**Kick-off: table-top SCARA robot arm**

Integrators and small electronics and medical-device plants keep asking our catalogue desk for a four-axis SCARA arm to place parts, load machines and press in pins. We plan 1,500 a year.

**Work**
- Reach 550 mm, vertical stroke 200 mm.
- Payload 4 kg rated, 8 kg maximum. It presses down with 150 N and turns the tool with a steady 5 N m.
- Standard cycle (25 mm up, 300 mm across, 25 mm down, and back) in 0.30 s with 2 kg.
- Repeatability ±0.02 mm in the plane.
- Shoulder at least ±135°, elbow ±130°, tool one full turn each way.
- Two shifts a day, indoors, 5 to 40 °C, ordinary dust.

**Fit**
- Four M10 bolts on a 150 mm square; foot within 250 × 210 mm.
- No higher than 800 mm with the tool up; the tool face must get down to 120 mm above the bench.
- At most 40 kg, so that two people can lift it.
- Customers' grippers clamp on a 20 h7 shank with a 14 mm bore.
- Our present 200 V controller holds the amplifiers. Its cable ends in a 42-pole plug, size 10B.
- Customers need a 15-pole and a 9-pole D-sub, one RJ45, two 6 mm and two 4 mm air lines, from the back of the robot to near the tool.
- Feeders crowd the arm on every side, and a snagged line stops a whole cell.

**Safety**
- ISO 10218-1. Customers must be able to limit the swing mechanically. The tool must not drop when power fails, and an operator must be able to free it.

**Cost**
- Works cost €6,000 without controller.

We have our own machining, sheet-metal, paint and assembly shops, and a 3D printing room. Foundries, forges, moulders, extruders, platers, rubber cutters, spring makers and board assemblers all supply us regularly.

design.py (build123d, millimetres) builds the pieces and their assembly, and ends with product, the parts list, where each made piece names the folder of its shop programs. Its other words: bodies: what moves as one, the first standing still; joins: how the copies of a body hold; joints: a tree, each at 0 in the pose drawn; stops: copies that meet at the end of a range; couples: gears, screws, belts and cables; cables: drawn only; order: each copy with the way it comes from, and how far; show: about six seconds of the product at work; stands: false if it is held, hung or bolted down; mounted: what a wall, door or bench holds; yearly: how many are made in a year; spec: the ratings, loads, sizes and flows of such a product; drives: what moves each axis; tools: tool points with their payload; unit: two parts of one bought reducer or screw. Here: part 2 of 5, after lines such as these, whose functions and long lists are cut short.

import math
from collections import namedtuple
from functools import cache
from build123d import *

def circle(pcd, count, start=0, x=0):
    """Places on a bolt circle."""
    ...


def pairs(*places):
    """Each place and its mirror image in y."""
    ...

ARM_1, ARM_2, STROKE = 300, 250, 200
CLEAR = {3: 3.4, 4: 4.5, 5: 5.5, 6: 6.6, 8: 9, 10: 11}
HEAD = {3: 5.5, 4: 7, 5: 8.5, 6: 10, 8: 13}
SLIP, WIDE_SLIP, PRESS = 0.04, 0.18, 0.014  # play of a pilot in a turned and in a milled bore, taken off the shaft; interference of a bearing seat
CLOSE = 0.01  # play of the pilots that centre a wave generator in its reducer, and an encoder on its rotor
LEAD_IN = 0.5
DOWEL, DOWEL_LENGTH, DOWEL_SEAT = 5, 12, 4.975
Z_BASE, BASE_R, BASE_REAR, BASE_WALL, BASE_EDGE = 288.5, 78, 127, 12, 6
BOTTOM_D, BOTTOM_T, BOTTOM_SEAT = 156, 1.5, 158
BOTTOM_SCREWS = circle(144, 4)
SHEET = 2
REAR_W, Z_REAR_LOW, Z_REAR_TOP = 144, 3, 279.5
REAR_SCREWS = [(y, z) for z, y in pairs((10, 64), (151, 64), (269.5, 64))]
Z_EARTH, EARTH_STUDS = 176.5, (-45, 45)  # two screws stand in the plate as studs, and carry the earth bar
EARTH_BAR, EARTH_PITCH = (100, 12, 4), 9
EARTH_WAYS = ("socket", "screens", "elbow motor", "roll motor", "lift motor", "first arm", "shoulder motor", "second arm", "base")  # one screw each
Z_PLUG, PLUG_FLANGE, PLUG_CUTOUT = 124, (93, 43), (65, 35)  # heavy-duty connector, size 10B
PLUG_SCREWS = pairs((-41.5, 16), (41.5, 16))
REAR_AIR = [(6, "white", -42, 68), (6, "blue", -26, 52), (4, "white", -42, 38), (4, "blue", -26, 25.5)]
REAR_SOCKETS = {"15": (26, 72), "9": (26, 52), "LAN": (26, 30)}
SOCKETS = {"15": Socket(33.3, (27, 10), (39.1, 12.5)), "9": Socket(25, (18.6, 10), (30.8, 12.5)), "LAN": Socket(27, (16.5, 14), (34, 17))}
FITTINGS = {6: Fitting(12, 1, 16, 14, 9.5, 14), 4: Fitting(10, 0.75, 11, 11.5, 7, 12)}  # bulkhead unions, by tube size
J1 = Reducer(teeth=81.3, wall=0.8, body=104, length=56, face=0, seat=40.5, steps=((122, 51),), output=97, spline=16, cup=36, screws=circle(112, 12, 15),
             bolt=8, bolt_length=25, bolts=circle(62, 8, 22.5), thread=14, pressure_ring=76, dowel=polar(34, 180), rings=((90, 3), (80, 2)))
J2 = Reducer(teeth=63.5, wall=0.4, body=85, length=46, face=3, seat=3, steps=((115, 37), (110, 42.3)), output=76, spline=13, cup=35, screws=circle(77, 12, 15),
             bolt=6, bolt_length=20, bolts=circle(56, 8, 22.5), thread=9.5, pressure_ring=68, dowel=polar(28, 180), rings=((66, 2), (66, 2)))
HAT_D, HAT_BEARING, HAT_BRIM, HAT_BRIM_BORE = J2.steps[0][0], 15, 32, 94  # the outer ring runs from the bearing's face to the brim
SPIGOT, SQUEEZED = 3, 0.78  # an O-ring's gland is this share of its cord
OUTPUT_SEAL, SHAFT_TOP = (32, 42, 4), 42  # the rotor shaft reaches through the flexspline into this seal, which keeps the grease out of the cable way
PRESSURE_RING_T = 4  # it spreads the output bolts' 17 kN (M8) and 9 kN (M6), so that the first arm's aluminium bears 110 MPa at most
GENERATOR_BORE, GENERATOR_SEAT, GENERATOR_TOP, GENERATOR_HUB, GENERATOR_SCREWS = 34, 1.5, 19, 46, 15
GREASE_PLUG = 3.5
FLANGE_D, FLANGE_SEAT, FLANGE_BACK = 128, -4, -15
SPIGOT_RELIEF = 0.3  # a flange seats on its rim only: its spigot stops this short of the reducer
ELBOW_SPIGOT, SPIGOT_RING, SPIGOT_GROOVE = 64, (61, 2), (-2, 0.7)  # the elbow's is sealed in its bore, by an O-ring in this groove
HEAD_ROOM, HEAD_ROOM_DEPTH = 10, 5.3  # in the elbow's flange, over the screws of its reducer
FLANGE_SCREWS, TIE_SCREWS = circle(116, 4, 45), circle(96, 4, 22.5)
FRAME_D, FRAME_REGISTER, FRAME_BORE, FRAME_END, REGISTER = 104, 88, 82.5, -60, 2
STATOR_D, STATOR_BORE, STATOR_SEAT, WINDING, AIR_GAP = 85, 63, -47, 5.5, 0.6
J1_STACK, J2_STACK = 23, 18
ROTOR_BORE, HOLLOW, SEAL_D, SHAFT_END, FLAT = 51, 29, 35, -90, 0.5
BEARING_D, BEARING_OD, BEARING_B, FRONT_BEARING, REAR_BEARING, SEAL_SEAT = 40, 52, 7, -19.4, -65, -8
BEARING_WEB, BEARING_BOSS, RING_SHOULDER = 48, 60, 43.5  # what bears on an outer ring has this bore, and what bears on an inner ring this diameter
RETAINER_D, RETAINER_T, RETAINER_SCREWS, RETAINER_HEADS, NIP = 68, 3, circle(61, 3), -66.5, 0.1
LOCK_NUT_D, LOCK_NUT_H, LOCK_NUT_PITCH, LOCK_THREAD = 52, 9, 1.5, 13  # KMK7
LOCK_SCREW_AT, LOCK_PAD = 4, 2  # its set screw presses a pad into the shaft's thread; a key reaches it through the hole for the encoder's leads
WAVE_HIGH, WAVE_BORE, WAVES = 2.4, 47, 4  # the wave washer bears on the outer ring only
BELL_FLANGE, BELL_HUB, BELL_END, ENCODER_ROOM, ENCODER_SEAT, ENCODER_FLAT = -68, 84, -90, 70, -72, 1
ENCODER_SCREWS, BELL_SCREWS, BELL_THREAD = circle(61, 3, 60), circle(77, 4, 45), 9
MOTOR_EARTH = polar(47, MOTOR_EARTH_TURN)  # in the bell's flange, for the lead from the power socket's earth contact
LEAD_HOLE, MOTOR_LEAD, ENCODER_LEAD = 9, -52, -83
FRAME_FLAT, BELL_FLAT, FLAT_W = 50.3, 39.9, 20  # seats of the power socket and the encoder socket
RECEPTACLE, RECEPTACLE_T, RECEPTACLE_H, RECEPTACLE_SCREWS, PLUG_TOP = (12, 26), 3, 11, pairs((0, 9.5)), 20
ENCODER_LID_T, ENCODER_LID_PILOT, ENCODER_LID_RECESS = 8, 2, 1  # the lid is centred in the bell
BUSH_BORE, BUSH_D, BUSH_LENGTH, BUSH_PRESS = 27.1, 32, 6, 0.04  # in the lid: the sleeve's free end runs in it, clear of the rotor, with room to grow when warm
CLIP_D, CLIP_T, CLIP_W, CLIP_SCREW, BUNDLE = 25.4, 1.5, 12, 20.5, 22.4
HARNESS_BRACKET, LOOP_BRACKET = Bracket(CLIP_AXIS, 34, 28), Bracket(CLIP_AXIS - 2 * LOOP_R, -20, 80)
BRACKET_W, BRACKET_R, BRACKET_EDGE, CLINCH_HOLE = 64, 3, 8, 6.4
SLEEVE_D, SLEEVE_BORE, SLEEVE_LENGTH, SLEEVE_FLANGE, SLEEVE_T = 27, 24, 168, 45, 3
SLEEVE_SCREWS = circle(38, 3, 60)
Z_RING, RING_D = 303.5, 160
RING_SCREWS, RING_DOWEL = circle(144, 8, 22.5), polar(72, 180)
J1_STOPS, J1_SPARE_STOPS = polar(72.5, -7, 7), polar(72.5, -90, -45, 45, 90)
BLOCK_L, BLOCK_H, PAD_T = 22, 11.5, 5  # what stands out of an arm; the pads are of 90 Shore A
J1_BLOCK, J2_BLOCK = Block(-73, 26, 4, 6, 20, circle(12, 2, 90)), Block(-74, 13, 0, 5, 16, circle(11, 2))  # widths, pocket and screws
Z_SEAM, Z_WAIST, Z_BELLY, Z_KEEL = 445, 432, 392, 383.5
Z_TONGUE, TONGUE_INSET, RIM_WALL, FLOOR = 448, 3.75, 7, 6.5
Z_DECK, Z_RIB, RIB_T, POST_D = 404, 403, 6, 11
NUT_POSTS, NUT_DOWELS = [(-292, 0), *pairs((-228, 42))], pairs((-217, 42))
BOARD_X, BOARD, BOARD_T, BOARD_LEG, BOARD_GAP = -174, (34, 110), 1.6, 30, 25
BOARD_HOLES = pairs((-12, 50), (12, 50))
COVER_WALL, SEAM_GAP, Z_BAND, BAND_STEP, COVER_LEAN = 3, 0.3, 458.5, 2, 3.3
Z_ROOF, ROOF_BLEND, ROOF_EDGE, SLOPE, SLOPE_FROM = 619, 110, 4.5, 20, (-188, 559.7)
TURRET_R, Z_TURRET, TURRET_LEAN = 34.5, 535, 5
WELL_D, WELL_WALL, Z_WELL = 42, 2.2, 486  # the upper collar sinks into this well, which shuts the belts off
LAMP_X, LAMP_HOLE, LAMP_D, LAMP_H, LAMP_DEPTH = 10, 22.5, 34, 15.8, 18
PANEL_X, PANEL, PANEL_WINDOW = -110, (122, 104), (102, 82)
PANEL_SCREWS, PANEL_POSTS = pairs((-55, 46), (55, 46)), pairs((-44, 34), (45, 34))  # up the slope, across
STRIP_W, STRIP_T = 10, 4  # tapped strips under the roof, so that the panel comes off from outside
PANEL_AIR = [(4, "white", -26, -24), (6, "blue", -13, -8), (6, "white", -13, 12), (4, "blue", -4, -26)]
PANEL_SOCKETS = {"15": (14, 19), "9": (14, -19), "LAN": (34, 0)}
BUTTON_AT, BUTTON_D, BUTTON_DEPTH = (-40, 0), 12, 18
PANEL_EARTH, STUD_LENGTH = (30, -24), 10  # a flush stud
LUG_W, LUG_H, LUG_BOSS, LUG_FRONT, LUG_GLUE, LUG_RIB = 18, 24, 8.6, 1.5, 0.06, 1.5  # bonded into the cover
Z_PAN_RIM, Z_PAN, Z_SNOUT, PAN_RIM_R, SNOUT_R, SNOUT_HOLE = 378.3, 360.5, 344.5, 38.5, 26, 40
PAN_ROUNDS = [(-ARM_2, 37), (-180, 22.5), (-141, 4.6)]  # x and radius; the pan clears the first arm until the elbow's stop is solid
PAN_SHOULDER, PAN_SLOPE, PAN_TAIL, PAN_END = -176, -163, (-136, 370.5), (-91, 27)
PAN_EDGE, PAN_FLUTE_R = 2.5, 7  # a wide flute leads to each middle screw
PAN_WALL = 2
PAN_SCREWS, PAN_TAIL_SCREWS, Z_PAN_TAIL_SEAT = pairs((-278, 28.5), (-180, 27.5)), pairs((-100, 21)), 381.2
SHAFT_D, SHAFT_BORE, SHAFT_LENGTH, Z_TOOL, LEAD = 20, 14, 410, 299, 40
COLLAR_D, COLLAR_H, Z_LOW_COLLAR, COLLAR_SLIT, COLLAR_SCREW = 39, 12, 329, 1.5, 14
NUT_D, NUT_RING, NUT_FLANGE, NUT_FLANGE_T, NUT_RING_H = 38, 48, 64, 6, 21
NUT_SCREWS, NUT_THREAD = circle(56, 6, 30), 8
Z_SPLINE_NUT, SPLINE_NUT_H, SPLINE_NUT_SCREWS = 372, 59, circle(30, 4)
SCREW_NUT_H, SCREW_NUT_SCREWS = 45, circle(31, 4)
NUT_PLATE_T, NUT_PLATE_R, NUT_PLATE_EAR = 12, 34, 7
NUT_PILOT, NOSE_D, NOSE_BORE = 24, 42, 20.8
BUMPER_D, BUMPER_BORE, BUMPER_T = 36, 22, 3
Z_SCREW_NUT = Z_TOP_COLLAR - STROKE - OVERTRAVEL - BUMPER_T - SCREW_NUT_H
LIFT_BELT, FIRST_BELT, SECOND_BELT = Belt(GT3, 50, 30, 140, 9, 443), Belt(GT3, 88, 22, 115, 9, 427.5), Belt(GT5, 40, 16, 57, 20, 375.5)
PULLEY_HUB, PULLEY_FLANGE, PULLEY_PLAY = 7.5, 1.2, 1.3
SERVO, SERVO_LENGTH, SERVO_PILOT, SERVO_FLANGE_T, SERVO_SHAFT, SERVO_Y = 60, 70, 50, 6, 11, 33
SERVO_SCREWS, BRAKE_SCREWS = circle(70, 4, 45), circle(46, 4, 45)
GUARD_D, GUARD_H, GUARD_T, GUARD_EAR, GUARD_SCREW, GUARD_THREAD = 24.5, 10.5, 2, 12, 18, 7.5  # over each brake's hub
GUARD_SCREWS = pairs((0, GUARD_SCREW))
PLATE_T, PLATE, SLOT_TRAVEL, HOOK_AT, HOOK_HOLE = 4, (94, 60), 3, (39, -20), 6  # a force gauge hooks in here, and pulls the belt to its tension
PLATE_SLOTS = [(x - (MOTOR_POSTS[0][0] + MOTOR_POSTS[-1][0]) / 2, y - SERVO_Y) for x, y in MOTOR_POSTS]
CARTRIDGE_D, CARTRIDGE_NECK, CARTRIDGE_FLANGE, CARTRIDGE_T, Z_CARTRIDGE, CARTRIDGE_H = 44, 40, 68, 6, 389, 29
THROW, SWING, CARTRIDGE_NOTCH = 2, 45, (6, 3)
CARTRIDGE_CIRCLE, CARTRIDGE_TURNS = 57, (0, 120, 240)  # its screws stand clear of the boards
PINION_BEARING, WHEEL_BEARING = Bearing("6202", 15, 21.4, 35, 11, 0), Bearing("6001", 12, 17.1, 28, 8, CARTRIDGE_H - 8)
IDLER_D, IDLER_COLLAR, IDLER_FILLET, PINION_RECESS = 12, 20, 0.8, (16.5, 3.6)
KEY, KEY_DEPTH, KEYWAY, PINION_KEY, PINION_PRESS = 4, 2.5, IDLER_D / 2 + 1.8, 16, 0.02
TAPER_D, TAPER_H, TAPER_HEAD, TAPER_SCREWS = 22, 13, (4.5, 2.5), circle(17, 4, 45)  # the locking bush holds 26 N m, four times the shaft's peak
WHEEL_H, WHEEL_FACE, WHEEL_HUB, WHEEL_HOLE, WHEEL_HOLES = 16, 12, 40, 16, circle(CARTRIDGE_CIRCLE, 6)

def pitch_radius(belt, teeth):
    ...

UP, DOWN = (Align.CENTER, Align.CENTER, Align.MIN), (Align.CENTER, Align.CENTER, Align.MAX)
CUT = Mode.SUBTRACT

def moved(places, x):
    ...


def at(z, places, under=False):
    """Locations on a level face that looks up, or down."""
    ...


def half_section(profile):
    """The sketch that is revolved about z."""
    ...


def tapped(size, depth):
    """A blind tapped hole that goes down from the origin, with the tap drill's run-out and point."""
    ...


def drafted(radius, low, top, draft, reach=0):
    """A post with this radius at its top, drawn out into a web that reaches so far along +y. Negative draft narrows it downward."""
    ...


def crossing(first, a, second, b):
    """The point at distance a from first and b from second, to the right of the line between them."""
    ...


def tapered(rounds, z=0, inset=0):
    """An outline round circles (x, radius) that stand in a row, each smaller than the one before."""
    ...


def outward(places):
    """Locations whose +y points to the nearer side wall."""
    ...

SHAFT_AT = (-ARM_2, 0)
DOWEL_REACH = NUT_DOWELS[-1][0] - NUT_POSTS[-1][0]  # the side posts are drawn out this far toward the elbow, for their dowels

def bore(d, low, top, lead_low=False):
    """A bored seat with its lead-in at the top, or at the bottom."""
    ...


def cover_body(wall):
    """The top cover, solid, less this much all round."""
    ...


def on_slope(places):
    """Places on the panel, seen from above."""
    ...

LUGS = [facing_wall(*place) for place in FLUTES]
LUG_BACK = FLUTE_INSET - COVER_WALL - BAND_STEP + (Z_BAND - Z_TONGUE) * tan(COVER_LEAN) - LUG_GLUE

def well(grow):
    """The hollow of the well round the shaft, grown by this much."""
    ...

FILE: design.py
def make_top_cover():
    with BuildPart() as room:
        add(cover_body(COVER_WALL))
        add(well(WELL_WALL), mode=CUT)
        with Locations(*[lug * Pos(side * (LUG_W + LUG_RIB + 1) / 2, LUG_BACK - 1) for lug in LUGS for side in (-1, 1)]):  # ribs that place the lugs
            add(drafted(LUG_RIB / 2 + 0.4, Z_BAND - COVER_WALL + 1 - Z_TONGUE, 2.4 * LUG_H, -0.5, 3), mode=CUT)
    with BuildPart() as cover:
        add(cover_body(0))
        add(room.part, mode=CUT)
        add(well(0), mode=CUT)
        with BuildSketch(Plane.XY.offset(Z_TURRET)):
            with Locations((LAMP_X, 0)):
                Circle(LAMP_HOLE / 2)
            with Locations((PANEL_X, 0)):
                RectangleRounded(*PANEL_WINDOW, 5)
            with Locations(*on_slope(PANEL_SCREWS)):
                SlotOverall(7.5, CLEAR[4])
        extrude(amount=Z_ROOF - Z_TURRET + 1, mode=CUT)
    return cover.part


# ---- Belt cover
def rim_plan(z, r, tail):
    """Round at the nose, straight along the belt, then narrowing to the tail (x, half width)."""
    with BuildSketch(Plane.XY.offset(z)) as plan:
        with BuildLine():
            ThreePointArc((-ARM_2, -r), (-ARM_2 - r, 0), (-ARM_2, r))
            Polyline((-ARM_2, r), (PAN_SHOULDER, r), tail, (tail[0], -tail[1]), (PAN_SHOULDER, -r), (-ARM_2, -r))
        make_face()
        fillet(plan.vertices().filter_by(lambda v: v.X > -ARM_2 + 1), 4)
    return plan.sketch


@cache
def belt_cover_body(wall):
    with BuildPart() as pan:
        loft([tapered(PAN_ROUNDS, z, wall + draft) for z, draft in ((Z_PAN + wall, 0.45), (Z_KEEL, 0))], ruled=True)
        lean = math.atan2(PAN_TAIL[1] - Z_PAN, PAN_TAIL[0] - PAN_SLOPE)
        split(bisect_by=Plane((PAN_SLOPE, 0, Z_PAN + wall / math.cos(lean)), z_dir=(-math.sin(lean), 0, math.cos(lean))), keep=Keep.TOP)
        fillet(pan.edges().filter_by(lambda e: max(v.Z for v in e.vertices()) < Z_PAN_RIM), PAN_EDGE - wall)
    with BuildPart() as body:
        add(pan.part)
        loft([rim_plan(z, PAN_RIM_R - wall - draft, (PAN_END[0] - wall - draft, PAN_END[1] - wall - draft)) for z, draft in ((Z_PAN_RIM + wall, 0.2), (Z_KEEL, 0))], ruled=True)
        with Locations(SHAFT_AT):
            add(drafted(SNOUT_R - wall, Z_SNOUT + wall, Z_PAN + wall, -1.5))
        with Locations(*PAN_SCREWS[2:]):
            add(drafted(PAN_FLUTE_R + wall, Z_SNOUT, Z_PAN_RIM + wall, 1), mode=CUT)
        with Locations(*PAN_SCREWS):
            if wall:
                add(drafted(3.2 + wall, Z_SNOUT, Z_KEEL, 1), mode=CUT)
            else:
                add(drafted(3.2, Z_SNOUT, Z_PAN_RIM, 1), mode=CUT)
                add(drafted(3.4, Z_PAN_RIM, Z_KEEL, -2))
        with Locations(*outward(PAN_TAIL_SCREWS)):
            add(drafted(3.2 + wall, Z_PAN_RIM - 1, Z_KEEL if wall else Z_PAN_TAIL_SEAT, 2, 10), mode=CUT)
    return body.part


def make_belt_cover():
    with BuildPart() as cover:
        add(belt_cover_body(0))
        add(belt_cover_body(PAN_WALL), mode=CUT)
        with Locations(*at(Z_KEEL, PAN_SCREWS + PAN_TAIL_SCREWS)):
            Cylinder(CLEAR[3] / 2, Z_KEEL - Z_PAN_RIM, align=DOWN, mode=CUT)
        with Locations((*SHAFT_AT, Z_SNOUT)):
            Cylinder(SNOUT_HOLE / 2, PAN_WALL, align=UP, mode=CUT)
    return cover.part


# ---- Made pieces of the shoulder and elbow drives
def tube(inner, outer, low, top, edge=0):
    """The profile of a plain ring, by its diameters."""
    return [(d / 2, z, edge) if edge else (d / 2, z) for d, z in ((inner, low), (outer, low), (outer, top), (inner, top))]


def pilot(d, play=SLIP):
    return (d - play) / 2


RING_LOW, RING_BRIM = FLANGE_SEAT - J1.seat, Z_BASE - Z_RING
RING_COUNTERBORE, RING_HEADS = 11, 6.5
RING_PROFILE = [(J1.body / 2, RING_LOW, LEAD_IN), ((FLANGE_D - WIDE_SLIP) / 2, RING_LOW, 1), ((FLANGE_D - WIDE_SLIP) / 2, RING_BRIM), (RING_D / 2, RING_BRIM, LEAD_IN),
                (RING_D / 2, 0, LEAD_IN), (J1.body / 2, 0, LEAD_IN)]


def make_shoulder_ring():
    with BuildPart() as ring:
        revolve(half_section(RING_PROFILE), Axis.Z)
        with Locations(*RING_SCREWS):
            CounterBoreHole(CLEAR[6] / 2, RING_COUNTERBORE / 2, RING_HEADS, -RING_BRIM)
        with Locations(*J1_STOPS, *J1_SPARE_STOPS):
            Cylinder(4, -RING_BRIM, align=DOWN, mode=CUT)
        with Locations(*RING_DOWEL):
            Cylinder(DOWEL / 2 + 0.01, -RING_BRIM, align=DOWN, mode=CUT)
        with Locations(*J1.screws):
            add(tapped(4, 12), mode=CUT)
        with Locations(*at(RING_LOW, FLANGE_SCREWS, under=True)):
            add(tapped(5, 11), mode=CUT)
    return ring.part


WAVE_SEAT, TIE_DEPTH = FRONT_BEARING + BEARING_B + WAVE_HIGH, 9


def flange_profile(reducer):
    r, back, register = BEARING_OD / 2, FLANGE_BACK - REGISTER, pilot(FRAME_REGISTER, CLOSE)
    spigot, top = pilot(J1.body if reducer is J1 else ELBOW_SPIGOT, CLOSE), reducer.face - SPIGOT_RELIEF
    return [(r, FRONT_BEARING, LEAD_IN), (BEARING_BOSS / 2, FRONT_BEARING, LEAD_IN), (BEARING_BOSS / 2, back), (register, back, LEAD_IN), (register, FLANGE_BACK),
            (FLANGE_D / 2 - 0.25, FLANGE_BACK, LEAD_IN), (FLANGE_D / 2 - 0.25, FLANGE_SEAT, LEAD_IN), (spigot, FLANGE_SEAT), (spigot, top, LEAD_IN), (r, top, LEAD_IN), (r, SEAL_SEAT),
            (BEARING_WEB / 2, SEAL_SEAT), (BEARING_WEB / 2, WAVE_SEAT), (r, WAVE_SEAT)]


def motor_flange(reducer):
    with BuildPart() as flange:
        revolve(half_section(flange_profile(reducer)), Axis.Z)
        with Locations(*at(FLANGE_BACK, FLANGE_SCREWS)):
            Cylinder(CLEAR[5] / 2, FLANGE_SEAT - FLANGE_BACK, align=UP, mode=CUT)
    return flange.part


def make_shoulder_flange():
    with BuildPart() as flange:
        add(motor_flange(J1))
        with Locations(*at(FLANGE_BACK, TIE_SCREWS, under=True)):  # blind, under the O-ring
            add(tapped(4, TIE_DEPTH + 1), mode=CUT)
    return flange.part


def make_elbow_flange():
    with BuildPart() as flange:
        add(motor_flange(J2))
        revolve(half_section(tube(SPIGOT_RING[0], ELBOW_SPIGOT, *SPIGOT_GROOVE)), Axis.Z, mode=CUT)
        with Locations(*at(FLANGE_BACK, TIE_SCREWS)):
            Cylinder(2, FLANGE_SEAT - FLANGE_BACK, align=UP, mode=CUT)
        with Locations(*at(FLANGE_SEAT, J2.screws)):
            Cylinder(HEAD_ROOM / 2, HEAD_ROOM_DEPTH, align=DOWN, mode=CUT)
    return flange.part


def pressure_ring_flat(reducer):
    with BuildSketch() as flat:
        Circle(reducer.pressure_ring / 2)
        Circle(SLEEVE_FLANGE / 2 + 0.25, mode=CUT)
    return flat.sketch


def pressure_ring(reducer):
    with BuildPart() as ring:
        extrude(pressure_ring_flat(reducer), PRESSURE_RING_T)
        with Locations(*reducer.bolts):
            Cylinder(CLEAR[reducer.bolt] / 2, PRESSURE_RING_T, align=UP, mode=CUT)
    return ring.part


def make_shoulder_pressure_ring():
    return pressure_ring(J1)


def make_elbow_pressure_ring():
    return pressure_ring(J2)


GLUE = 0.05
FRAME_PROFILE = [(FRAME_BORE / 2, FRAME_END, LEAD_IN), (FRAME_D / 2, FRAME_END, LEAD_IN), (FRAME_D / 2, FLANGE_BACK, LEAD_IN), (FRAME_REGISTER / 2, FLANGE_BACK, LEAD_IN),
                 (FRAME_REGISTER / 2, FLANGE_BACK - REGISTER - 0.5), ((STATOR_D + GLUE) / 2, FLANGE_BACK - REGISTER - 0.5, LEAD_IN), ((STATOR_D + GLUE) / 2, STATOR_SEAT),
                 (FRAME_BORE / 2, STATOR_SEAT)]


def radial(z, turn=0, r=0):
    """A location whose z points away from the axis."""
    return Rot(0, 0, turn) * Location((r, 0, z), (0, 90, 0))


def socket_seat(wall):
    """What is cut for a motor socket, whose seat is z = 0: a flat, and the hole for its leads."""
    with BuildPart() as seat:
        Box(FLAT_W, 2 * RECEPTACLE[1], RECEPTACLE_T, align=UP)
        Cylinder(LEAD_HOLE / 2, wall + 1, align=DOWN)
    return seat.part


POWER_SEAT, ENCODER_SOCKET_SEAT = radial(MOTOR_LEAD, 0, FRAME_FLAT), radial(ENCODER_LEAD, 0, BELL_FLAT)
SOCKET_THREAD, BELL_WALL = 6, 7


def make_motor_frame():
    with BuildPart() as frame:
        revolve(half_section(FRAME_PROFILE), Axis.Z)
        with Locations(*TIE_SCREWS):
            Hole(CLEAR[4] / 2, -FRAME_END)
        with Locations(POWER_SEAT):
            add(socket_seat(FRAME_FLAT - FRAME_BORE / 2), mode=CUT)
            with Locations(*RECEPTACLE_SCREWS):
                add(tapped(3, SOCKET_THREAD), mode=CUT)
    return frame.part


BELL_FACE = REAR_BEARING + BEARING_B - NIP
BELL_PROFILE = [(ENCODER_ROOM / 2, BELL_END, LEAD_IN), (BELL_HUB / 2, BELL_END, LEAD_IN), (BELL_HUB / 2, BELL_FLANGE), (FRAME_D / 2, BELL_FLANGE, LEAD_IN), (FRAME_D / 2, FRAME_END, LEAD_IN),
                (pilot(FRAME_BORE, CLOSE), FRAME_END), (pilot(FRAME_BORE, CLOSE), BELL_FACE, LEAD_IN), (BEARING_OD / 2, BELL_FACE, LEAD_IN), (BEARING_OD / 2, REAR_BEARING),
                (BEARING_WEB / 2, REAR_BEARING), (BEARING_WEB / 2, ENCODER_SEAT), (ENCODER_ROOM / 2, ENCODER_SEAT)]
RETAINER_COUNTERBORE = 6


def make_end_bell():
    with BuildPart() as bell:
        revolve(half_section(BELL_PROFILE), Axis.Z)
        with Locations(*TIE_SCREWS):
            Hole(CLEAR[4] / 2, -BELL_END)
        with Locations(*at(ENCODER_SEAT, ENCODER_SCREWS, under=True)):
            add(tapped(3, 8), mode=CUT)
        with Locations(*at(BELL_END, BELL_SCREWS, under=True)):
            add(tapped(3, BELL_THREAD), mode=CUT)
        with Locations(*at(BELL_FLANGE, MOTOR_EARTH)):
            Cylinder(2, FRAME_END - BELL_FLANGE, align=UP, mode=CUT)
        with Locations(*at(ENCODER_SEAT, RETAINER_SCREWS, under=True)):
            CounterBoreHole(CLEAR[3] / 2, RETAINER_COUNTERBORE / 2, RETAINER_HEADS - ENCODER_SEAT, BELL_FACE - ENCODER_SEAT)
        with Locations(ENCODER_SOCKET_SEAT):
            add(socket_seat(BELL_FLAT - ENCODER_ROOM / 2), mode=CUT)
            with Locations(*RECEPTACLE_SCREWS):
                Cylinder(1.5, BELL_WALL, align=DOWN, mode=CUT)
    return bell.part


def bearing_retainer_flat():
    with BuildSketch() as flat:
        Circle(RETAINER_D / 2)
        Circle(BEARING_WEB / 2, mode=CUT)
    return flat.sketch


def make_bearing_retainer():
    with BuildPart() as retainer:
        extrude(bearing_retainer_flat(), RETAINER_T)
        with Locations(*RETAINER_SCREWS):
            Cylinder(1.5, RETAINER_T, align=UP, mode=CUT)
    return retainer.part


ROTOR_SEAT, ROTOR_SHOULDER, JOURNAL_END = STATOR_SEAT - 2, 55, REAR_BEARING + 0.2  # the journal stops short, so that the encoder's hub bears on the ring
FLAT_FROM, JOURNAL, GENERATOR_JOURNAL, SEAL_TRACK = GENERATOR_SCREWS - 4, BEARING_D + PRESS / 2, GENERATOR_BORE - CLOSE / 2, OUTPUT_SEAL[0]
ROTOR_PROFILE = [(HOLLOW / 2, SHAFT_END, LEAD_IN), (pilot(SEAL_D, CLOSE), SHAFT_END, 1), (pilot(SEAL_D, CLOSE), JOURNAL_END), (JOURNAL / 2, JOURNAL_END, LEAD_IN),
                 (JOURNAL / 2, REAR_BEARING + BEARING_B), (RING_SHOULDER / 2, REAR_BEARING + BEARING_B), (RING_SHOULDER / 2, ROTOR_SEAT - 3), (ROTOR_SHOULDER / 2, ROTOR_SEAT - 3, LEAD_IN),
                 (ROTOR_SHOULDER / 2, ROTOR_SEAT, LEAD_IN), (pilot(ROTOR_BORE), ROTOR_SEAT), (pilot(ROTOR_BORE), ROTOR_SEAT + J1_STACK + 4, LEAD_IN), (RING_SHOULDER / 2, ROTOR_SEAT + J1_STACK + 4),
                 (RING_SHOULDER / 2, FRONT_BEARING), (JOURNAL / 2, FRONT_BEARING), (JOURNAL / 2, SEAL_SEAT - 1, LEAD_IN), (SEAL_D / 2, SEAL_SEAT - 1), (SEAL_D / 2, GENERATOR_SEAT),
                 (GENERATOR_JOURNAL / 2, GENERATOR_SEAT), (GENERATOR_JOURNAL / 2, GENERATOR_TOP, 0.3), (SEAL_TRACK / 2, GENERATOR_TOP),
                 (SEAL_TRACK / 2, SHAFT_TOP, LEAD_IN), (HOLLOW / 2, SHAFT_TOP, 0.3)]
ENCODER_FLAT_END = ENCODER_SEAT + 1


def flats(d, low, top):
    """What is milled off a shaft for two set screws at right angles."""
    with BuildPart() as off:
        with PolarLocations(d / 2 - FLAT, 2, angular_range=180):
            with Locations((0, 0, low)):
                Box(2, d, top - low, align=(Align.MIN, Align.CENTER, Align.MIN))
    return off.part


def make_rotor_shaft():
    with BuildPart() as shaft:
        revolve(half_section(ROTOR_PROFILE), Axis.Z)
        add(flats(GENERATOR_BORE, FLAT_FROM, GENERATOR_TOP), mode=CUT)
        with Locations((ENCODER_FLAT - SEAL_D / 2, 0, SHAFT_END)):  # this flat clocks the encoder's disc
            Box(2 * ENCODER_FLAT, SEAL_D, ENCODER_FLAT_END - SHAFT_END, align=(Align.MAX, Align.CENTER, Align.MIN), mode=CUT)
    return shaft.part


LID_LOW, LID_SPIGOT, LID_ROOM, BUSH_SEAT = -ENCODER_LID_T, pilot(ENCODER_ROOM), ENCODER_ROOM / 2 - 3, BUSH_LENGTH - ENCODER_LID_T
ENCODER_LID_PROFILE = [(BUSH_D / 2, LID_LOW, LEAD_IN), (BELL_HUB / 2, LID_LOW, LEAD_IN), (BELL_HUB / 2, 0, 0.3), (LID_SPIGOT, 0), (LID_SPIGOT, ENCODER_LID_PILOT, LEAD_IN),
                       (LID_ROOM, ENCODER_LID_PILOT, 0.3), (LID_ROOM, -ENCODER_LID_RECESS), (HOLLOW / 2, -ENCODER_LID_RECESS), (HOLLOW / 2, BUSH_SEAT), (BUSH_D / 2, BUSH_SEAT)]


def make_encoder_lid():
    with BuildPart() as lid:
        revolve(half_section(ENCODER_LID_PROFILE), Axis.Z)
        with Locations(*BELL_SCREWS):
            Cylinder(CLEAR[3] / 2, ENCODER_LID_T, align=DOWN, mode=CUT)
    return lid.part


BUSH_PROFILE = tube(BUSH_BORE, BUSH_D + BUSH_PRESS, 0, BUSH_LENGTH, LEAD_IN)


def make_sleeve_bush():
    with BuildPart() as bush:
        revolve(half_section(BUSH_PROFILE), Axis.Z)
    return bush.part


def bracket_holes(size):
    """The two screws of the encoder lid that hold a bracket."""
    return [(x, y) for x, y in BELL_SCREWS if size.face < y < size.foot]


def clip_bracket(size):
    with BuildPart() as bracket:
        with BuildSketch(Plane.YZ) as side:
            inner, high = size.face + SHEET, size.clip + BRACKET_EDGE
            Polygon((size.face, 0), (size.foot, 0), (size.foot, SHEET), (inner, SHEET), (inner, high), (size.face, high), align=None)
            fillet(side.vertices().sort_by_distance((size.face, 0))[0], 2 * SHEET)
            fillet(side.vertices().sort_by_distance((inner, SHEET))[0], SHEET)
        extrude(amount=BRACKET_W / 2, both=True)
        fillet(bracket.edges().filter_by(Axis.Z).group_by(Axis.Y)[-1] + bracket.edges().filter_by(Axis.Y).group_by(Axis.Z)[-1], BRACKET_R)
        with Locations(*bracket_holes(size)):
            Cylinder(CLEAR[3] / 2, SHEET, align=UP, mode=CUT)
        with Locations(Location((CLIP_SCREW, size.face, size.clip), (-90, 0, 0))):
            Cylinder(CLINCH_HOLE / 2, SHEET, align=UP, mode=CUT)
    return bracket.part


def make_harness_bracket():
    return clip_bracket(HARNESS_BRACKET)


def make_loop_bracket():
    return clip_bracket(LOOP_BRACKET)


SLEEVE_PROFILE = [(SLEEVE_BORE / 2, SLEEVE_T - SLEEVE_LENGTH, LEAD_IN), (SLEEVE_D / 2 - 0.05, SLEEVE_T - SLEEVE_LENGTH, LEAD_IN), (SLEEVE_D / 2 - 0.05, 0), (SLEEVE_FLANGE / 2, 0),
                  (SLEEVE_FLANGE / 2, SLEEVE_T, LEAD_IN), (SLEEVE_BORE / 2, SLEEVE_T, 2)]


def make_cable_sleeve():
    with BuildPart() as sleeve:
        revolve(half_section(SLEEVE_PROFILE), Axis.Z)
        with Locations(*SLEEVE_SCREWS):
            Cylinder(CLEAR[3] / 2, SLEEVE_T, align=UP, mode=CUT)
    return sleeve.part


BLOCK_EDGE, HEAD_PLAY = 1, 0.5


def block_width(size):
    return size.wide - WIDE_SLIP * bool(size.sunk)

def block_body(size):
    """A stop block; the arm's face is z = 0."""
    with BuildPart() as block:
        with BuildSketch(Plane.XY.offset(-size.sunk)):
            RectangleRounded(BLOCK_L, block_width(size), BLOCK_EDGE)
        extrude(amount=BLOCK_H + size.sunk)
        with Locations(*at(BLOCK_H, size.screws)):
            CounterBoreHole(CLEAR[size.screw] / 2, (HEAD[size.screw] + HEAD_PLAY) / 2, size.screw + HEAD_PLAY)
    return block.part


def make_stop_block():
    return block_body(J1_BLOCK)


def make_elbow_stop_block():
    return block_body(J2_BLOCK)


PAD, PAD_R = (BLOCK_L - 2 * BLOCK_EDGE, BLOCK_H - 2), 1  # a band of steel shows between pad and arm


def make_stop_pad():
    with BuildPart() as pad:
        with BuildSketch():
            RectangleRounded(*PAD, PAD_R)
        extrude(amount=PAD_T)
    return pad.part


# ---- Plates and boards
def socket_screws(kind, place):
    """Across the plate, then along it."""
    return [(place[0] + side * SOCKETS[kind].screws / 2, place[1]) for side in (-1, 1)]


def rear_plate_flat():
    with BuildSketch() as flat:
        with Locations((0, (Z_REAR_LOW + Z_REAR_TOP) / 2)):
            RectangleRounded(REAR_W, Z_REAR_TOP - Z_REAR_LOW, 3)
        with Locations(*REAR_SCREWS, *[(y, Z_EARTH) for y in EARTH_STUDS], *[(y, Z_PLUG + z) for y, z in PLUG_SCREWS]):
            Circle(CLEAR[4] / 2, mode=CUT)
        with Locations((0, Z_PLUG)):
            RectangleRounded(*PLUG_CUTOUT, 3, mode=CUT)
        for size, _, y, z in REAR_AIR:
            with Locations((y, z)):
                Circle(FITTINGS[size].thread / 2 + 0.25, mode=CUT)
        for kind, place in REAR_SOCKETS.items():
            with Locations(place):
                RectangleRounded(*SOCKETS[kind].cutout, 2, mode=CUT)
            with Locations(*socket_screws(kind, place)):
                Circle(1.6, mode=CUT)
    return flat.sketch


def make_rear_plate():
    with BuildPart() as plate:
        extrude(rear_plate_flat(), SHEET)
    return plate.part


EARTH_SCREWS = {way: (((len(EARTH_WAYS) - 1) / 2 - k) * EARTH_PITCH, 0) for k, way in enumerate(EARTH_WAYS)}


def make_earth_bar():
    with BuildPart() as bar:
        Box(*EARTH_BAR, align=UP)
        for places, d in (([(x, 0) for x in EARTH_STUDS], CLEAR[4]), (EARTH_SCREWS.values(), 4)):
            with Locations(*places):
                Cylinder(d / 2, EARTH_BAR[2], align=UP, mode=CUT)
    return bar.part


def across(places):
    """From (up the slope, y) to the panel's own x, which runs across the arm, and y."""
    return [(-y, u) for u, y in places]


def user_panel_flat():
    with BuildSketch() as flat:
        RectangleRounded(*PANEL[::-1], 5)
        with Locations(*across(PANEL_SCREWS)):
            Circle(CLEAR[4] / 2, mode=CUT)
        with Locations(*across(PANEL_POSTS)):
            Circle(CLEAR[5] / 2, mode=CUT)
        with Locations(*across([BUTTON_AT])):
            Circle(BUTTON_D / 2 + 0.15, mode=CUT)
        with Locations(*across([PANEL_EARTH])):
            Circle(2, mode=CUT)
        for size, _, u, y in PANEL_AIR:
            with Locations(*across([(u, y)])):
                Circle(FITTINGS[size].thread / 2 + 0.25, mode=CUT)
        for kind, place in zip(PANEL_SOCKETS, across(PANEL_SOCKETS.values())):
            with Locations(place):
                RectangleRounded(*SOCKETS[kind].cutout, 2, mode=CUT)
            with Locations(*socket_screws(kind, place)):
                Circle(1.6, mode=CUT)
    return flat.sketch


def make_user_panel():
    with BuildPart() as panel:
        extrude(user_panel_flat(), SHEET)
    return panel.part


STRIP_SCREWS, STRIP_PLACES = pairs((0, PANEL_SCREWS[-1][0])), across(pairs((0, PANEL_SCREWS[-1][1])))


def nut_strip_flat():
    with BuildSketch() as flat:
        RectangleRounded(STRIP_W, PANEL[0], 2)
    return flat.sketch


def make_nut_strip():
    with BuildPart() as strip:
        extrude(nut_strip_flat(), STRIP_T)
        with Locations(*STRIP_SCREWS):
            Cylinder(2, STRIP_T, align=UP, mode=CUT)
    return strip.part


def bottom_plate_flat():
    with BuildSketch() as flat:
        Circle(BOTTOM_D / 2)
        with Locations(*BOTTOM_SCREWS):
            Circle(CLEAR[4] / 2, mode=CUT)
    return flat.sketch


def make_bottom_plate():
    with BuildPart() as plate:
        extrude(bottom_plate_flat(), BOTTOM_T)
    return plate.part


def motor_plate_flat():
    with BuildSketch() as flat:
        RectangleRounded(*PLATE, 4)
        Circle(SERVO_PILOT / 2 + 0.15, mode=CUT)
        with Locations(HOOK_AT):
            Circle(HOOK_HOLE / 2, mode=CUT)
        with Locations(*PLATE_SLOTS):
            SlotCenterToCenter(2 * SLOT_TRAVEL, CLEAR[4], mode=CUT)
    return flat.sketch


def make_motor_plate():
    with BuildPart() as plate:
        extrude(motor_plate_flat(), PLATE_T)
        with Locations(*SERVO_SCREWS):
            Cylinder(2, PLATE_T, align=UP, mode=CUT)
    return plate.part


BOARD_R, BOARD_HOLE = 2, 3.2


def bare_board():
    with BuildPart() as board:
        with BuildSketch():
            RectangleRounded(*BOARD, BOARD_R)
            with Locations(*BOARD_HOLES):
                Circle(BOARD_HOLE / 2, mode=CUT)
        extrude(amount=BOARD_T)
    return board.part


def make_gyro_board():
    return bare_board()


def make_junction_board():
    return bare_board()


# ---- Made pieces of the lift and roll drives
NUT_EARS, EAR_DOWELS = moved(NUT_POSTS, ARM_2), moved(NUT_DOWELS, ARM_2)


def nut_plate_outline():
    (nose, _), (x, y) = NUT_EARS[0], NUT_EARS[-1]
    with BuildSketch() as outline:
        Circle(NUT_PLATE_R)
        with Locations((nose / 2, 0)):
            SlotCenterToCenter(-nose, 2 * NUT_PLATE_EAR)
        with Locations((x + DOWEL_REACH / 2, 0)):
            RectangleRounded(DOWEL_REACH + 2 * NUT_PLATE_EAR, 2 * (y + NUT_PLATE_EAR), NUT_PLATE_EAR)
        fillet(outline.vertices().filter_by(lambda v: abs(math.hypot(v.X, v.Y) - NUT_PLATE_R) < 0.01), 6)
    return outline.sketch


def make_nut_plate():
    with BuildPart() as plate:
        extrude(nut_plate_outline(), NUT_PLATE_T)
        add(bore(NUT_RING, 0, NUT_PLATE_T), mode=CUT)
        for places, d in ((NUT_EARS, CLEAR[5]), (EAR_DOWELS, DOWEL + CLOSE), (NUT_SCREWS, 4)):
            with Locations(*places):
                Cylinder(d / 2, NUT_PLATE_T, align=UP, mode=CUT)
    return plate.part


def tip_radius(belt, teeth):
    return pitch_radius(belt, teeth) - belt.profile.line


@cache
def toothed(belt, teeth):
    """The section of a GT pulley: each gap has a round bottom, two flared flanks and rounded edges. A tooth points along +x."""
    gt, tip, step = belt.profile, tip_radius(belt, teeth), 360 / teeth
    bottom = Vector(tip - gt.depth + gt.bottom, 0)  # the centres of the three arcs, for a gap on +x
    flank = bottom + Vector(math.sqrt((gt.flank - gt.bottom) ** 2 - gt.offset**2), -gt.offset)
    edge = crossing(flank, gt.flank + gt.edge, Vector(), tip - gt.edge)
    half = [flank + (bottom - flank).normalized() * gt.flank, flank + (edge - flank).normalized() * gt.flank, edge.normalized() * tip]
    ends = [*[Vector(p.X, -p.Y) for p in half[::-1]], *half]
    points = [p.rotate(Axis.Z, (k + 0.5) * step) for k in range(teeth) for p in ends]
    radii = [-gt.edge, gt.flank, gt.bottom, gt.flank, -gt.edge, -tip] * teeth
    with BuildSketch() as section:
        make_face([RadiusArc(a, b, radius, mode=Mode.PRIVATE).edge() for a, b, radius in zip(points, points[1:] + points[:1], radii)])
    return section.sketch


def rim(belt):
    """A radius just outside the teeth of a belt's large pulley."""
    return tip_radius(belt, belt.large) + 0.5


LIFT_LOW, LIFT_TOP = (LIFT_BELT.z + side * (LIFT_BELT.width / 2 + 1.5) - Z_SCREW_NUT for side in (-1, 1))
NUT_ROOM = NUT_D / 2 + 0.25
LIFT_PULLEY_PROFILE = [(NUT_PILOT / 2, LIFT_LOW), (rim(LIFT_BELT), LIFT_LOW), (rim(LIFT_BELT), LIFT_TOP), (NUT_ROOM, LIFT_TOP, 0.3), (NUT_ROOM, 0), (NUT_PILOT / 2, 0, LEAD_IN)]


def make_lift_pulley():
    with BuildPart() as pulley:
        extrude(toothed(LIFT_BELT, LIFT_BELT.large), 1 - LIFT_LOW, both=True)
        revolve(half_section(LIFT_PULLEY_PROFILE), Axis.Z, mode=Mode.INTERSECT)
        with Locations(*SCREW_NUT_SCREWS):
            Cylinder(CLEAR[4] / 2, -LIFT_LOW, align=DOWN, mode=CUT)
    return pulley.part


ROLL_TOP, ROLL_LOW = (SECOND_BELT.z + side * (SECOND_BELT.width / 2 + 1) - Z_SPLINE_NUT for side in (1, -1))
ROLL_NOSE, ROLL_WEB, ROLL_COUNTERBORE = Z_SNOUT + BUMPER_T - Z_SPLINE_NUT, 10, 7.5
ROLL_PULLEY_PROFILE = [(NOSE_BORE / 2, ROLL_NOSE), (NOSE_D / 2, ROLL_NOSE, LEAD_IN), (NOSE_D / 2, ROLL_LOW), (rim(SECOND_BELT), ROLL_LOW), (rim(SECOND_BELT), ROLL_TOP),
                       (NUT_D / 2, ROLL_TOP, LEAD_IN), (NUT_D / 2, 0), (NOSE_BORE / 2, 0)]


def make_roll_pulley():
    with BuildPart() as pulley:
        extrude(toothed(SECOND_BELT, SECOND_BELT.large), 1 - ROLL_NOSE, both=True)
        revolve(half_section(ROLL_PULLEY_PROFILE), Axis.Z, mode=Mode.INTERSECT)
        with Locations(*at(ROLL_NOSE, SPLINE_NUT_SCREWS, under=True)):
            CounterBoreHole(CLEAR[4] / 2, ROLL_COUNTERBORE / 2, -ROLL_NOSE - ROLL_WEB, -ROLL_NOSE)
    return pulley.part


WHEEL_BOSS, WHEEL_BOSS_H = 16.5, 1  # it stops on the upper bearing's inner ring
WHEEL_PROFILE = [(IDLER_D / 2, 0, 0.3), (WHEEL_BOSS / 2, 0), (WHEEL_BOSS / 2, WHEEL_BOSS_H), (WHEEL_HUB / 2, WHEEL_BOSS_H, LEAD_IN), (WHEEL_HUB / 2, WHEEL_H - WHEEL_FACE),
                 (rim(FIRST_BELT), WHEEL_H - WHEEL_FACE), (rim(FIRST_BELT), WHEEL_H), (TAPER_D / 2, WHEEL_H, LEAD_IN), (TAPER_D / 2, WHEEL_H - TAPER_H), (IDLER_D / 2, WHEEL_H - TAPER_H)]


def make_intermediate_pulley():
    with BuildPart() as pulley:
        extrude(toothed(FIRST_BELT, FIRST_BELT.large), WHEEL_H + 1, both=True)
        revolve(half_section(WHEEL_PROFILE), Axis.Z, mode=Mode.INTERSECT)
        with Locations(*WHEEL_HOLES):  # a key reaches the cartridge's screws through these
            Cylinder(WHEEL_HOLE / 2, WHEEL_H, align=UP, mode=CUT)
    return pulley.part


def flanged_length(belt):
    return 2 * PULLEY_FLANGE + belt.width + PULLEY_PLAY


# The intermediate shaft; z = 0 is the cartridge's lower face. The pinion is keyed and pressed on; the large pulley sits on a taper locking bush
PINION_TOP = SECOND_BELT.z + flanged_length(SECOND_BELT) / 2 - Z_CARTRIDGE
PINION_FLOOR = PINION_TOP - flanged_length(SECOND_BELT) + PINION_RECESS[1]
IDLER_END, IDLER_HEAD = PINION_FLOOR + 0.3, CARTRIDGE_H + WHEEL_H
PINION_SEAT, WHEEL_SEAT, KEY_AT = (IDLER_D + PINION_PRESS) / 2, pilot(IDLER_D, 2 * CLOSE), (IDLER_END + PINION_TOP) / 2
PINION_JOURNAL, WHEEL_JOURNAL = (bearing.bore + PRESS / 2 for bearing in (PINION_BEARING, WHEEL_BEARING))
IDLER_WAIST = PINION_BEARING.bore - 0.2
IDLER_PROFILE = [(0, IDLER_END), (PINION_SEAT, IDLER_END, LEAD_IN), (PINION_SEAT, PINION_TOP), (IDLER_COLLAR / 2, PINION_TOP), (IDLER_COLLAR / 2, 0), (PINION_JOURNAL / 2, 0),
                 (PINION_JOURNAL / 2, PINION_BEARING.width), (IDLER_WAIST / 2, PINION_BEARING.width + 1), (IDLER_WAIST / 2, WHEEL_BEARING.z), (WHEEL_JOURNAL / 2, WHEEL_BEARING.z),
                 (WHEEL_JOURNAL / 2, CARTRIDGE_H - 0.5), (WHEEL_SEAT, CARTRIDGE_H), (WHEEL_SEAT, IDLER_HEAD, LEAD_IN), (0, IDLER_HEAD)]


def make_intermediate_shaft():
    with BuildPart() as shaft:
        revolve(half_section(IDLER_PROFILE), Axis.Z)
        fillet(shaft.edges().filter_by_position(Axis.Z, PINION_TOP - 0.01, PINION_TOP + 0.01).filter_by(GeomType.CIRCLE).sort_by(SortBy.RADIUS)[0], IDLER_FILLET)
        with BuildSketch(Plane.YZ.offset(IDLER_D / 2 - KEY_DEPTH)):
            with Locations((0, KEY_AT)):
                SlotOverall(PINION_KEY, KEY, rotation=90)
        extrude(amount=KEY, mode=CUT)
        with Locations(*at(IDLER_END, [(0, 0)], under=True)):
            add(tapped(4, 10), mode=CUT)
    return shaft.part


CARTRIDGE_SEAT, CARTRIDGE_WEBS = Z_DECK - Z_CARTRIDGE, (30, 25)  # the webs bear on the outer rings only
LOW_SEAT, TOP_SEAT = PINION_BEARING.outside - PRESS, WHEEL_BEARING.outside + CLOSE  # the upper bearing slides into its seat
CARTRIDGE_PROFILE = [(0, 0), (pilot(CARTRIDGE_D), 0, LEAD_IN), (pilot(CARTRIDGE_D), CARTRIDGE_SEAT), (CARTRIDGE_FLANGE / 2, CARTRIDGE_SEAT, LEAD_IN),
                     (CARTRIDGE_FLANGE / 2, CARTRIDGE_SEAT + CARTRIDGE_T, LEAD_IN), (CARTRIDGE_NECK / 2, CARTRIDGE_SEAT + CARTRIDGE_T), (CARTRIDGE_NECK / 2, CARTRIDGE_H, LEAD_IN), (0, CARTRIDGE_H)]


def cartridge_slot(turn):
    with BuildSketch() as slot:
        SlotArc(CenterArc((0, 0), CARTRIDGE_CIRCLE / 2, turn - SWING, 2 * SWING, mode=Mode.PRIVATE), CLEAR[4])
    return slot.sketch


def make_bearing_cartridge():
    with BuildPart() as cartridge:
        revolve(half_section(CARTRIDGE_PROFILE), Axis.Z)
        with Locations((0, THROW)):
            add([bore(LOW_SEAT, 0, PINION_BEARING.width, lead_low=True), bore(TOP_SEAT, WHEEL_BEARING.z, CARTRIDGE_H)], mode=CUT)
            for d, top in zip(CARTRIDGE_WEBS, (CARTRIDGE_SEAT, CARTRIDGE_H)):
                Cylinder(d / 2, top, align=UP, mode=CUT)
        for turn in CARTRIDGE_TURNS:
            extrude(cartridge_slot(turn), CARTRIDGE_H, dir=(0, 0, 1), mode=CUT)
        Box(CARTRIDGE_NOTCH[0], CARTRIDGE_FLANGE, CARTRIDGE_NOTCH[1], align=UP, mode=CUT)
    return cartridge.part


def guard_dome(wall):
    with BuildPart() as dome:
        add(drafted(GUARD_D / 2 - wall, 0, GUARD_H - wall, 1.5))
        fillet(dome.edges().group_by(Axis.Z)[-1], GUARD_T + 0.5 - wall)
    return dome.part


def make_hub_guard():
    """It shuts in the brake's turning hub; each of its screws also holds a clip for a lead."""
    with BuildPart() as guard:
        with BuildSketch():
            SlotCenterToCenter(2 * GUARD_SCREW, GUARD_EAR, rotation=90)
        extrude(amount=GUARD_T, taper=1)
        add(guard_dome(0))
        add(guard_dome(GUARD_T), mode=CUT)
        with Locations(*GUARD_SCREWS):
            Cylinder(CLEAR[4] / 2, GUARD_T, align=UP, mode=CUT)
    return guard.part


COLLAR_PROFILE, COLLAR_SEAT, COLLAR_NOTCH = tube(SHAFT_D, COLLAR_D, 0, COLLAR_H, LEAD_IN), 5, 8


def make_stop_collar():
    with BuildPart() as collar:
        revolve(half_section(COLLAR_PROFILE), Axis.Z)
        Box(COLLAR_D, COLLAR_SLIT, COLLAR_H, align=(Align.MIN, Align.CENTER, Align.MIN), mode=CUT)
        with Locations(Location((COLLAR_SCREW, 0, COLLAR_H / 2), (-90, 0, 0))):
            Cylinder(CLEAR[4] / 2, COLLAR_D, align=UP, mode=CUT)
            Cylinder(2, COLLAR_D, align=DOWN, mode=CUT)
        with BuildSketch(Plane.XZ.offset(-COLLAR_SEAT)):  # a notch for the screw's head
            with Locations((COLLAR_SCREW + COLLAR_NOTCH / 2, COLLAR_H / 2)):
                SlotCenterToCenter(COLLAR_NOTCH, COLLAR_NOTCH)
        extrude(amount=-COLLAR_D, mode=CUT)
    return collar.part


def make_shaft_bumper():
    with BuildPart() as bumper:
        revolve(half_section(tube(BUMPER_BORE, BUMPER_D, 0, BUMPER_T)), Axis.Z)
    return bumper.part


# ---- Bought: strain wave reducers; teeth are left off and the rollers are one ring
def revolved(profile):
    with BuildPart() as ring:
        revolve(half_section(profile), Axis.Z)
    return ring.part


def seal_groove(ring, z, way, gap=0):
    """The corners of a face groove for an O-ring, going outward; gap is what lies between the two faces."""
    r, wide, floor = ring[0] / 2 - 0.2, 1.35 * ring[1], z + way * (SQUEEZED * ring[1] - gap)
    return [(r, z), (r, floor), (r + wide, floor), (r + wide, z)]


def roller_path(g):
    """Radius, height and half diagonal of the crossed rollers."""
    return (g.teeth / 2 + 1, g.cup + 8.5, 4.5) if g is J1 else (g.body / 2 + 0.3, (HAT_BEARING + HAT_BRIM) / 2, 4.5)


def races(g):
    """The corners of the inner race going up, and of the outer race going down."""
    r, z, half = roller_path(g)
    return [(r - 0.32, z - half + 0.32), (r - half, z), (r - 0.32, z + half - 0.32)], [(r + 0.3, z + half - 0.3), (r + half, z), (r + 0.3, z - half + 0.3)]


def make_circular_spline(g):
    r, out = g.teeth / 2 + 0.2, pilot(g.body, CLOSE)
    with BuildPart() as spline:
        groove = seal_groove(g.rings[0], g.face, 1, SPIGOT_RELIEF * (g is J1))
        revolve(half_section([(r, g.face), *groove, (out, g.face, LEAD_IN), (out, g.spline), (r, g.spline)]), Axis.Z)
        if g is J2:
            with Locations(*g.screws):
                Cylinder(2, g.spline, align=UP, mode=CUT)
    return spline.part


def make_cup_flexspline(g):
    r, hole = g.teeth / 2, SEAL_TRACK / 2 + 1
    return revolved([(r - g.wall, 1), (r, 1), (r, g.cup - 1, 1.2), (hole + 10, g.cup - 1), (hole + 10, g.cup), (hole, g.cup), (hole, g.cup - 4), (hole + 10, g.cup - 4),
                     (hole + 10, g.cup - 1 - g.wall), (r - g.wall, g.cup - 1 - g.wall, 0.7)])


def make_hat_flexspline(g):
    r, brim, low = g.teeth / 2, HAT_BRIM_BORE / 2, (HAT_BRIM + g.cup - g.wall) / 2
    return revolved([(r - g.wall, g.face + 1), (r, g.face + 1), (r, low, 0.9), (brim, low), (brim, HAT_BRIM), (HAT_D / 2, HAT_BRIM), (HAT_D / 2, g.cup), (brim, g.cup),
                     (brim, low + g.wall), (r - g.wall, low + g.wall, 1.2)])


def make_wave_generator(g):
    r, low, top = g.teeth / 2 - g.wall - 0.1, g.face + GENERATOR_SEAT, min(g.face + 11, GENERATOR_SCREWS - 2.5)
    with BuildPart() as generator:
        race = [(r - 7, GENERATOR_SEAT), (r - 7, low + 1.5), (r - 2, low + 1.5), (r - 2, low), (r, low), (r, top, LEAD_IN), (r - 2, top), (r - 2, top - 1.5), (r - 7, top - 1.5), (r - 7, top)]
        revolve(half_section([(GENERATOR_BORE / 2, GENERATOR_SEAT), *race, (GENERATOR_HUB / 2, top), (GENERATOR_HUB / 2, GENERATOR_TOP), (GENERATOR_BORE / 2, GENERATOR_TOP)]), Axis.Z)
        with Locations(radial(GENERATOR_SCREWS), radial(GENERATOR_SCREWS, 90)):
            Cylinder(2, GENERATOR_HUB / 2, align=UP, mode=CUT)
    return generator.part


J1_HEADS = J1.steps[-1][1] - 4.5  # where the sunk heads of the cup unit's flange screws bear


def flange_steps(g, low):
    """The corners of a reducer's flange, going up."""
    return [corner for (d, top), z in zip(g.steps, [low, *[top for _, top in g.steps]]) for corner in ((d / 2, z), (d / 2, top, 0.4))]


def grease_nipples(g):
    with BuildPart() as sunk:
        with Locations(*[radial(g.steps[-1][1] - 2.7, turn, g.steps[-1][0] / 2 - 1) for turn in (-90, 90)]):
            Cylinder(GREASE_PLUG / 2, 2, align=UP)
            Sphere(0.9, mode=CUT)
    return sunk.part


def make_cup_outer_ring(g):
    race, top, out = races(g)[1], g.steps[-1][1], pilot(g.body, CLOSE)
    with BuildPart() as ring:
        revolve(half_section([(race[0][0], g.spline), (out, g.spline), (out, g.seat), *flange_steps(g, g.seat), (race[0][0], top), *race]), Axis.Z)
        with Locations(*at(top, g.screws)):
            CounterBoreHole(CLEAR[4] / 2, 3.8, top - J1_HEADS, top - g.seat)
        add(grease_nipples(g), mode=CUT)
    return ring.part


def make_hat_outer_ring(g):
    race = races(g)[1]
    return revolved([(race[0][0], HAT_BEARING), (HAT_D / 2, HAT_BEARING, LEAD_IN), (HAT_D / 2, HAT_BRIM), (race[0][0], HAT_BRIM), *race])


def make_hat_inner_ring(g):
    race, r, top = races(g)[0], g.teeth / 2 + 1, HAT_BRIM - 1
    return revolved([(r, g.spline), (race[0][0], g.spline), *race, (race[0][0], top), (r, top)])


def make_crossed_rollers(g):
    r, z, half = roller_path(g)
    return revolved([(r - half + 0.06, z), (r, z - half + 0.06), (r + half, z), (r, z + half - 0.06)])


def make_output_ring(g):
    """The inner ring of the cup unit's bearing; on the hat unit, the flange that clamps the brim to the outer ring."""
    race, top, out = races(g)[0], g.steps[-1][1], pilot(g.output)
    outside = [(race[0][0], g.cup), *race, (race[0][0], top + 0.3), (out, top + 0.3)] if g is J1 else [*flange_steps(g, g.cup), (out, top)]
    with BuildPart() as ring:
        hollow = [(OUTPUT_SEAL[1] / 2, g.length, LEAD_IN), (OUTPUT_SEAL[1] / 2, g.cup)]
        revolve(half_section([*outside, (out, g.length, LEAD_IN), *seal_groove(g.rings[1], g.length, -1)[::-1], *hollow]), Axis.Z)
        with Locations(*at(g.length, g.bolts)):
            Cylinder(g.bolt / 2, g.thread, align=DOWN, mode=CUT)
        with Locations(*at(g.length, g.dowel)):
            Cylinder(DOWEL / 2 + 0.01, DOWEL_LENGTH / 2, align=DOWN, mode=CUT)
        if g is J2:
            add(grease_nipples(g), mode=CUT)
    return ring.part


def make_o_ring(bore_d, cord):
    with BuildPart() as ring:
        Torus((bore_d + cord) / 2, cord / 2)
    return ring.part


# ---- Bought: the parts of the hollow motors
def make_stator(stack):
    with BuildPart() as stator:
        revolve(half_section(tube(STATOR_BORE, STATOR_D, 0, stack)), Axis.Z)
        with PolarLocations(STATOR_BORE / 2, 18):
            Box(2.4, 1.2, stack, align=UP, mode=CUT)
    return stator.part


def make_windings(stack):
    with BuildPart() as windings:
        for z in (-WINDING, stack):
            revolve(half_section(tube(STATOR_BORE + 2.6, STATOR_D - 4.4, z, z + WINDING, 1.2)), Axis.Z)
        with Locations((0, 0, -WINDING), (0, 0, stack + WINDING)):
            with PolarLocations((STATOR_BORE + STATOR_D) / 4, 18, start_angle=10):
                Box(12, 1, 1.5 * WINDING, mode=CUT)
    return windings.part


def make_magnet_rotor(stack):
    with BuildPart() as rotor:
        revolve(half_section(tube(ROTOR_BORE, STATOR_BORE - 2 * AIR_GAP, 0, stack + 4)), Axis.Z)
        with PolarLocations(STATOR_BORE / 2 - AIR_GAP, 20):
            Box(6, 0.5, stack + 4, align=UP, mode=CUT)
    return rotor.part


BALL, BALL_CIRCLE = 3, (BEARING_D + BEARING_OD) / 2
SHIELD_T, SHIELD_IN, SHIELD_GAP = 0.2, 0.4, 0.2  # a shield on each side keeps the grease in, and off the encoder's disc


def raceway(inner, outer):
    with BuildPart() as ring:
        revolve(half_section(tube(inner, outer, 0, BEARING_B, 0.3)), Axis.Z)
        with Locations((0, 0, BEARING_B / 2)):
            Torus(BALL_CIRCLE / 2, 0.52 * BALL, mode=CUT)
    return ring.part


def make_motor_bearing_outer():
    with BuildPart() as ring:
        add(raceway(BALL_CIRCLE + 0.6 * BALL, BEARING_OD))
        for z in (SHIELD_IN, BEARING_B - SHIELD_IN - SHIELD_T):
            revolve(half_section(tube(BALL_CIRCLE - 0.6 * BALL + 2 * SHIELD_GAP, BALL_CIRCLE + BALL, z, z + SHIELD_T)), Axis.Z)
    return ring.part


def make_motor_bearing_inner():
    return raceway(BEARING_D, BALL_CIRCLE - 0.6 * BALL)


def make_motor_bearing_balls():
    with BuildPart() as balls:
        revolve(half_section(tube(BALL_CIRCLE - 1, BALL_CIRCLE + 1, BEARING_B / 2 - 0.6, BEARING_B / 2 + 1.8)), Axis.Z)
        with Locations(*at(BEARING_B / 2, circle(BALL_CIRCLE, 28))):
            Sphere(BALL / 2)
    return balls.part


def make_lip_seal(shaft, outside, w):
    """Its lip looks up, toward the grease."""
    r, h = shaft / 2, (outside - shaft) / 2
    case = [(0.93, 0), (1, 0.1), (1, 0.9), (0.93, 1), (0.76, 1), (0.72, 0.95), (0.72, 0.28)]
    lip = [(0.3, 0.28), (0.25, 0.42), (0.36, 0.6), (0.36, 0.88), (0.23, 0.95), (0, 0.72), (0.205, 0.28), (0.22, 0)]
    return revolved([(r + a * h, b * w) for a, b in case] + [(r + a * w, b * w) for a, b in lip])


def make_wave_washer():
    thick = 0.5
    wave, turns = (WAVE_HIGH + 0.2 - thick) / 2, [math.radians(30 * k / WAVES) for k in range(12 * WAVES)]
    rims = [Edge.make_spline([(d / 2 * math.cos(a), d / 2 * math.sin(a), wave + wave * math.cos(WAVES * a)) for a in turns], periodic=True) for d in (WAVE_BORE, BEARING_OD - 0.4)]
    with BuildPart() as washer:
        extrude(Face.make_surface_from_curves(*rims), amount=thick, dir=(0, 0, 1))
    return washer.part


ENCODER_T, ENCODER_GAP, DISC_D, DISC_BACK, ENCODER_PLUG_H = 6, 0.4, 54, -8, 5


def make_encoder_head():
    with BuildPart() as head:
        revolve(half_section(tube(46, ENCODER_ROOM - 2 * CLOSE, -ENCODER_T, 0, 0.3)), Axis.Z)
        with Locations(*ENCODER_SCREWS):
            Cylinder(CLEAR[3] / 2, ENCODER_T, align=DOWN, mode=CUT)
        with Locations((ENCODER_ROOM / 2 - 4, 0, -ENCODER_T)):  # its plug
            Box(5, 10, ENCODER_PLUG_H, align=DOWN)
    return head.part


def make_encoder_disc():
    """Its hub stops on the fixed bearing's inner ring, which sets the reading gap."""
    with BuildPart() as disc:
        r, hub, face, end = SEAL_D / 2, RING_SHOULDER / 2, -ENCODER_T - ENCODER_GAP, REAR_BEARING - ENCODER_SEAT
        revolve(half_section([(r, DISC_BACK), (DISC_D / 2, DISC_BACK), (DISC_D / 2, face), (hub, face), (hub, end), (r, end, LEAD_IN)]), Axis.Z)
        with Locations((ENCODER_FLAT - r - 2 * CLOSE, 0, DISC_BACK)):
            Box(ENCODER_FLAT + 0.5, 12, -DISC_BACK, align=(Align.MAX, Align.CENTER, Align.MIN))
    return disc.part


def make_lock_nut():
    """The pad under its set screw is drawn as one with the nut."""
    with BuildPart() as nut:
        r = LOCK_NUT_D / 2
        revolve(half_section([(SEAL_D / 2, 0), (r, 0, LEAD_IN), (r, LOCK_NUT_H - 2), (r - 4, LOCK_NUT_H), (SEAL_D / 2, LOCK_NUT_H)]), Axis.Z)
        with PolarLocations(r, 4, start_angle=45):
            Box(4, 5, LOCK_NUT_H, align=UP, mode=CUT)
        with Locations(radial(LOCK_SCREW_AT, 0, SEAL_D / 2 + LOCK_PAD)):
            Cylinder(2.5, r, align=UP, mode=CUT)
    return nut.part


PLUG_NOSE, SHROUD = 9, RECEPTACLE[0]


def plug_nose(key, play):
    """Key: the side on which a rib keeps power and encoder plugs from being mixed up."""
    with BuildPart() as nose:
        with Locations((0, 0, RECEPTACLE_H)):
            Box(PLUG_NOSE + play, PLUG_NOSE + play, RECEPTACLE_H - RECEPTACLE_T, align=DOWN)
            with Locations((0, key * PLUG_NOSE / 2)):
                Box(2 + play, 1.2 + play, RECEPTACLE_H - RECEPTACLE_T, align=DOWN)
    return nose.part


def make_motor_socket(key):
    with BuildPart() as socket:
        with BuildSketch():
            RectangleRounded(*RECEPTACLE, 2)
            with Locations(*RECEPTACLE_SCREWS):
                Circle(CLEAR[3] / 2, mode=CUT)
        extrude(amount=RECEPTACLE_T)
        Box(SHROUD, SHROUD, RECEPTACLE_H, align=UP)
        Cylinder(LEAD_HOLE / 2 - 0.1, RECEPTACLE_T, align=DOWN)
        with BuildSketch(Plane.XZ):  # the catch
            Polygon((SHROUD / 2, 7), (SHROUD / 2 + 0.7, 7), (SHROUD / 2, 9.5), align=None)
        extrude(amount=2, both=True)
        add(plug_nose(key, 0.1), mode=CUT)
    return socket.part
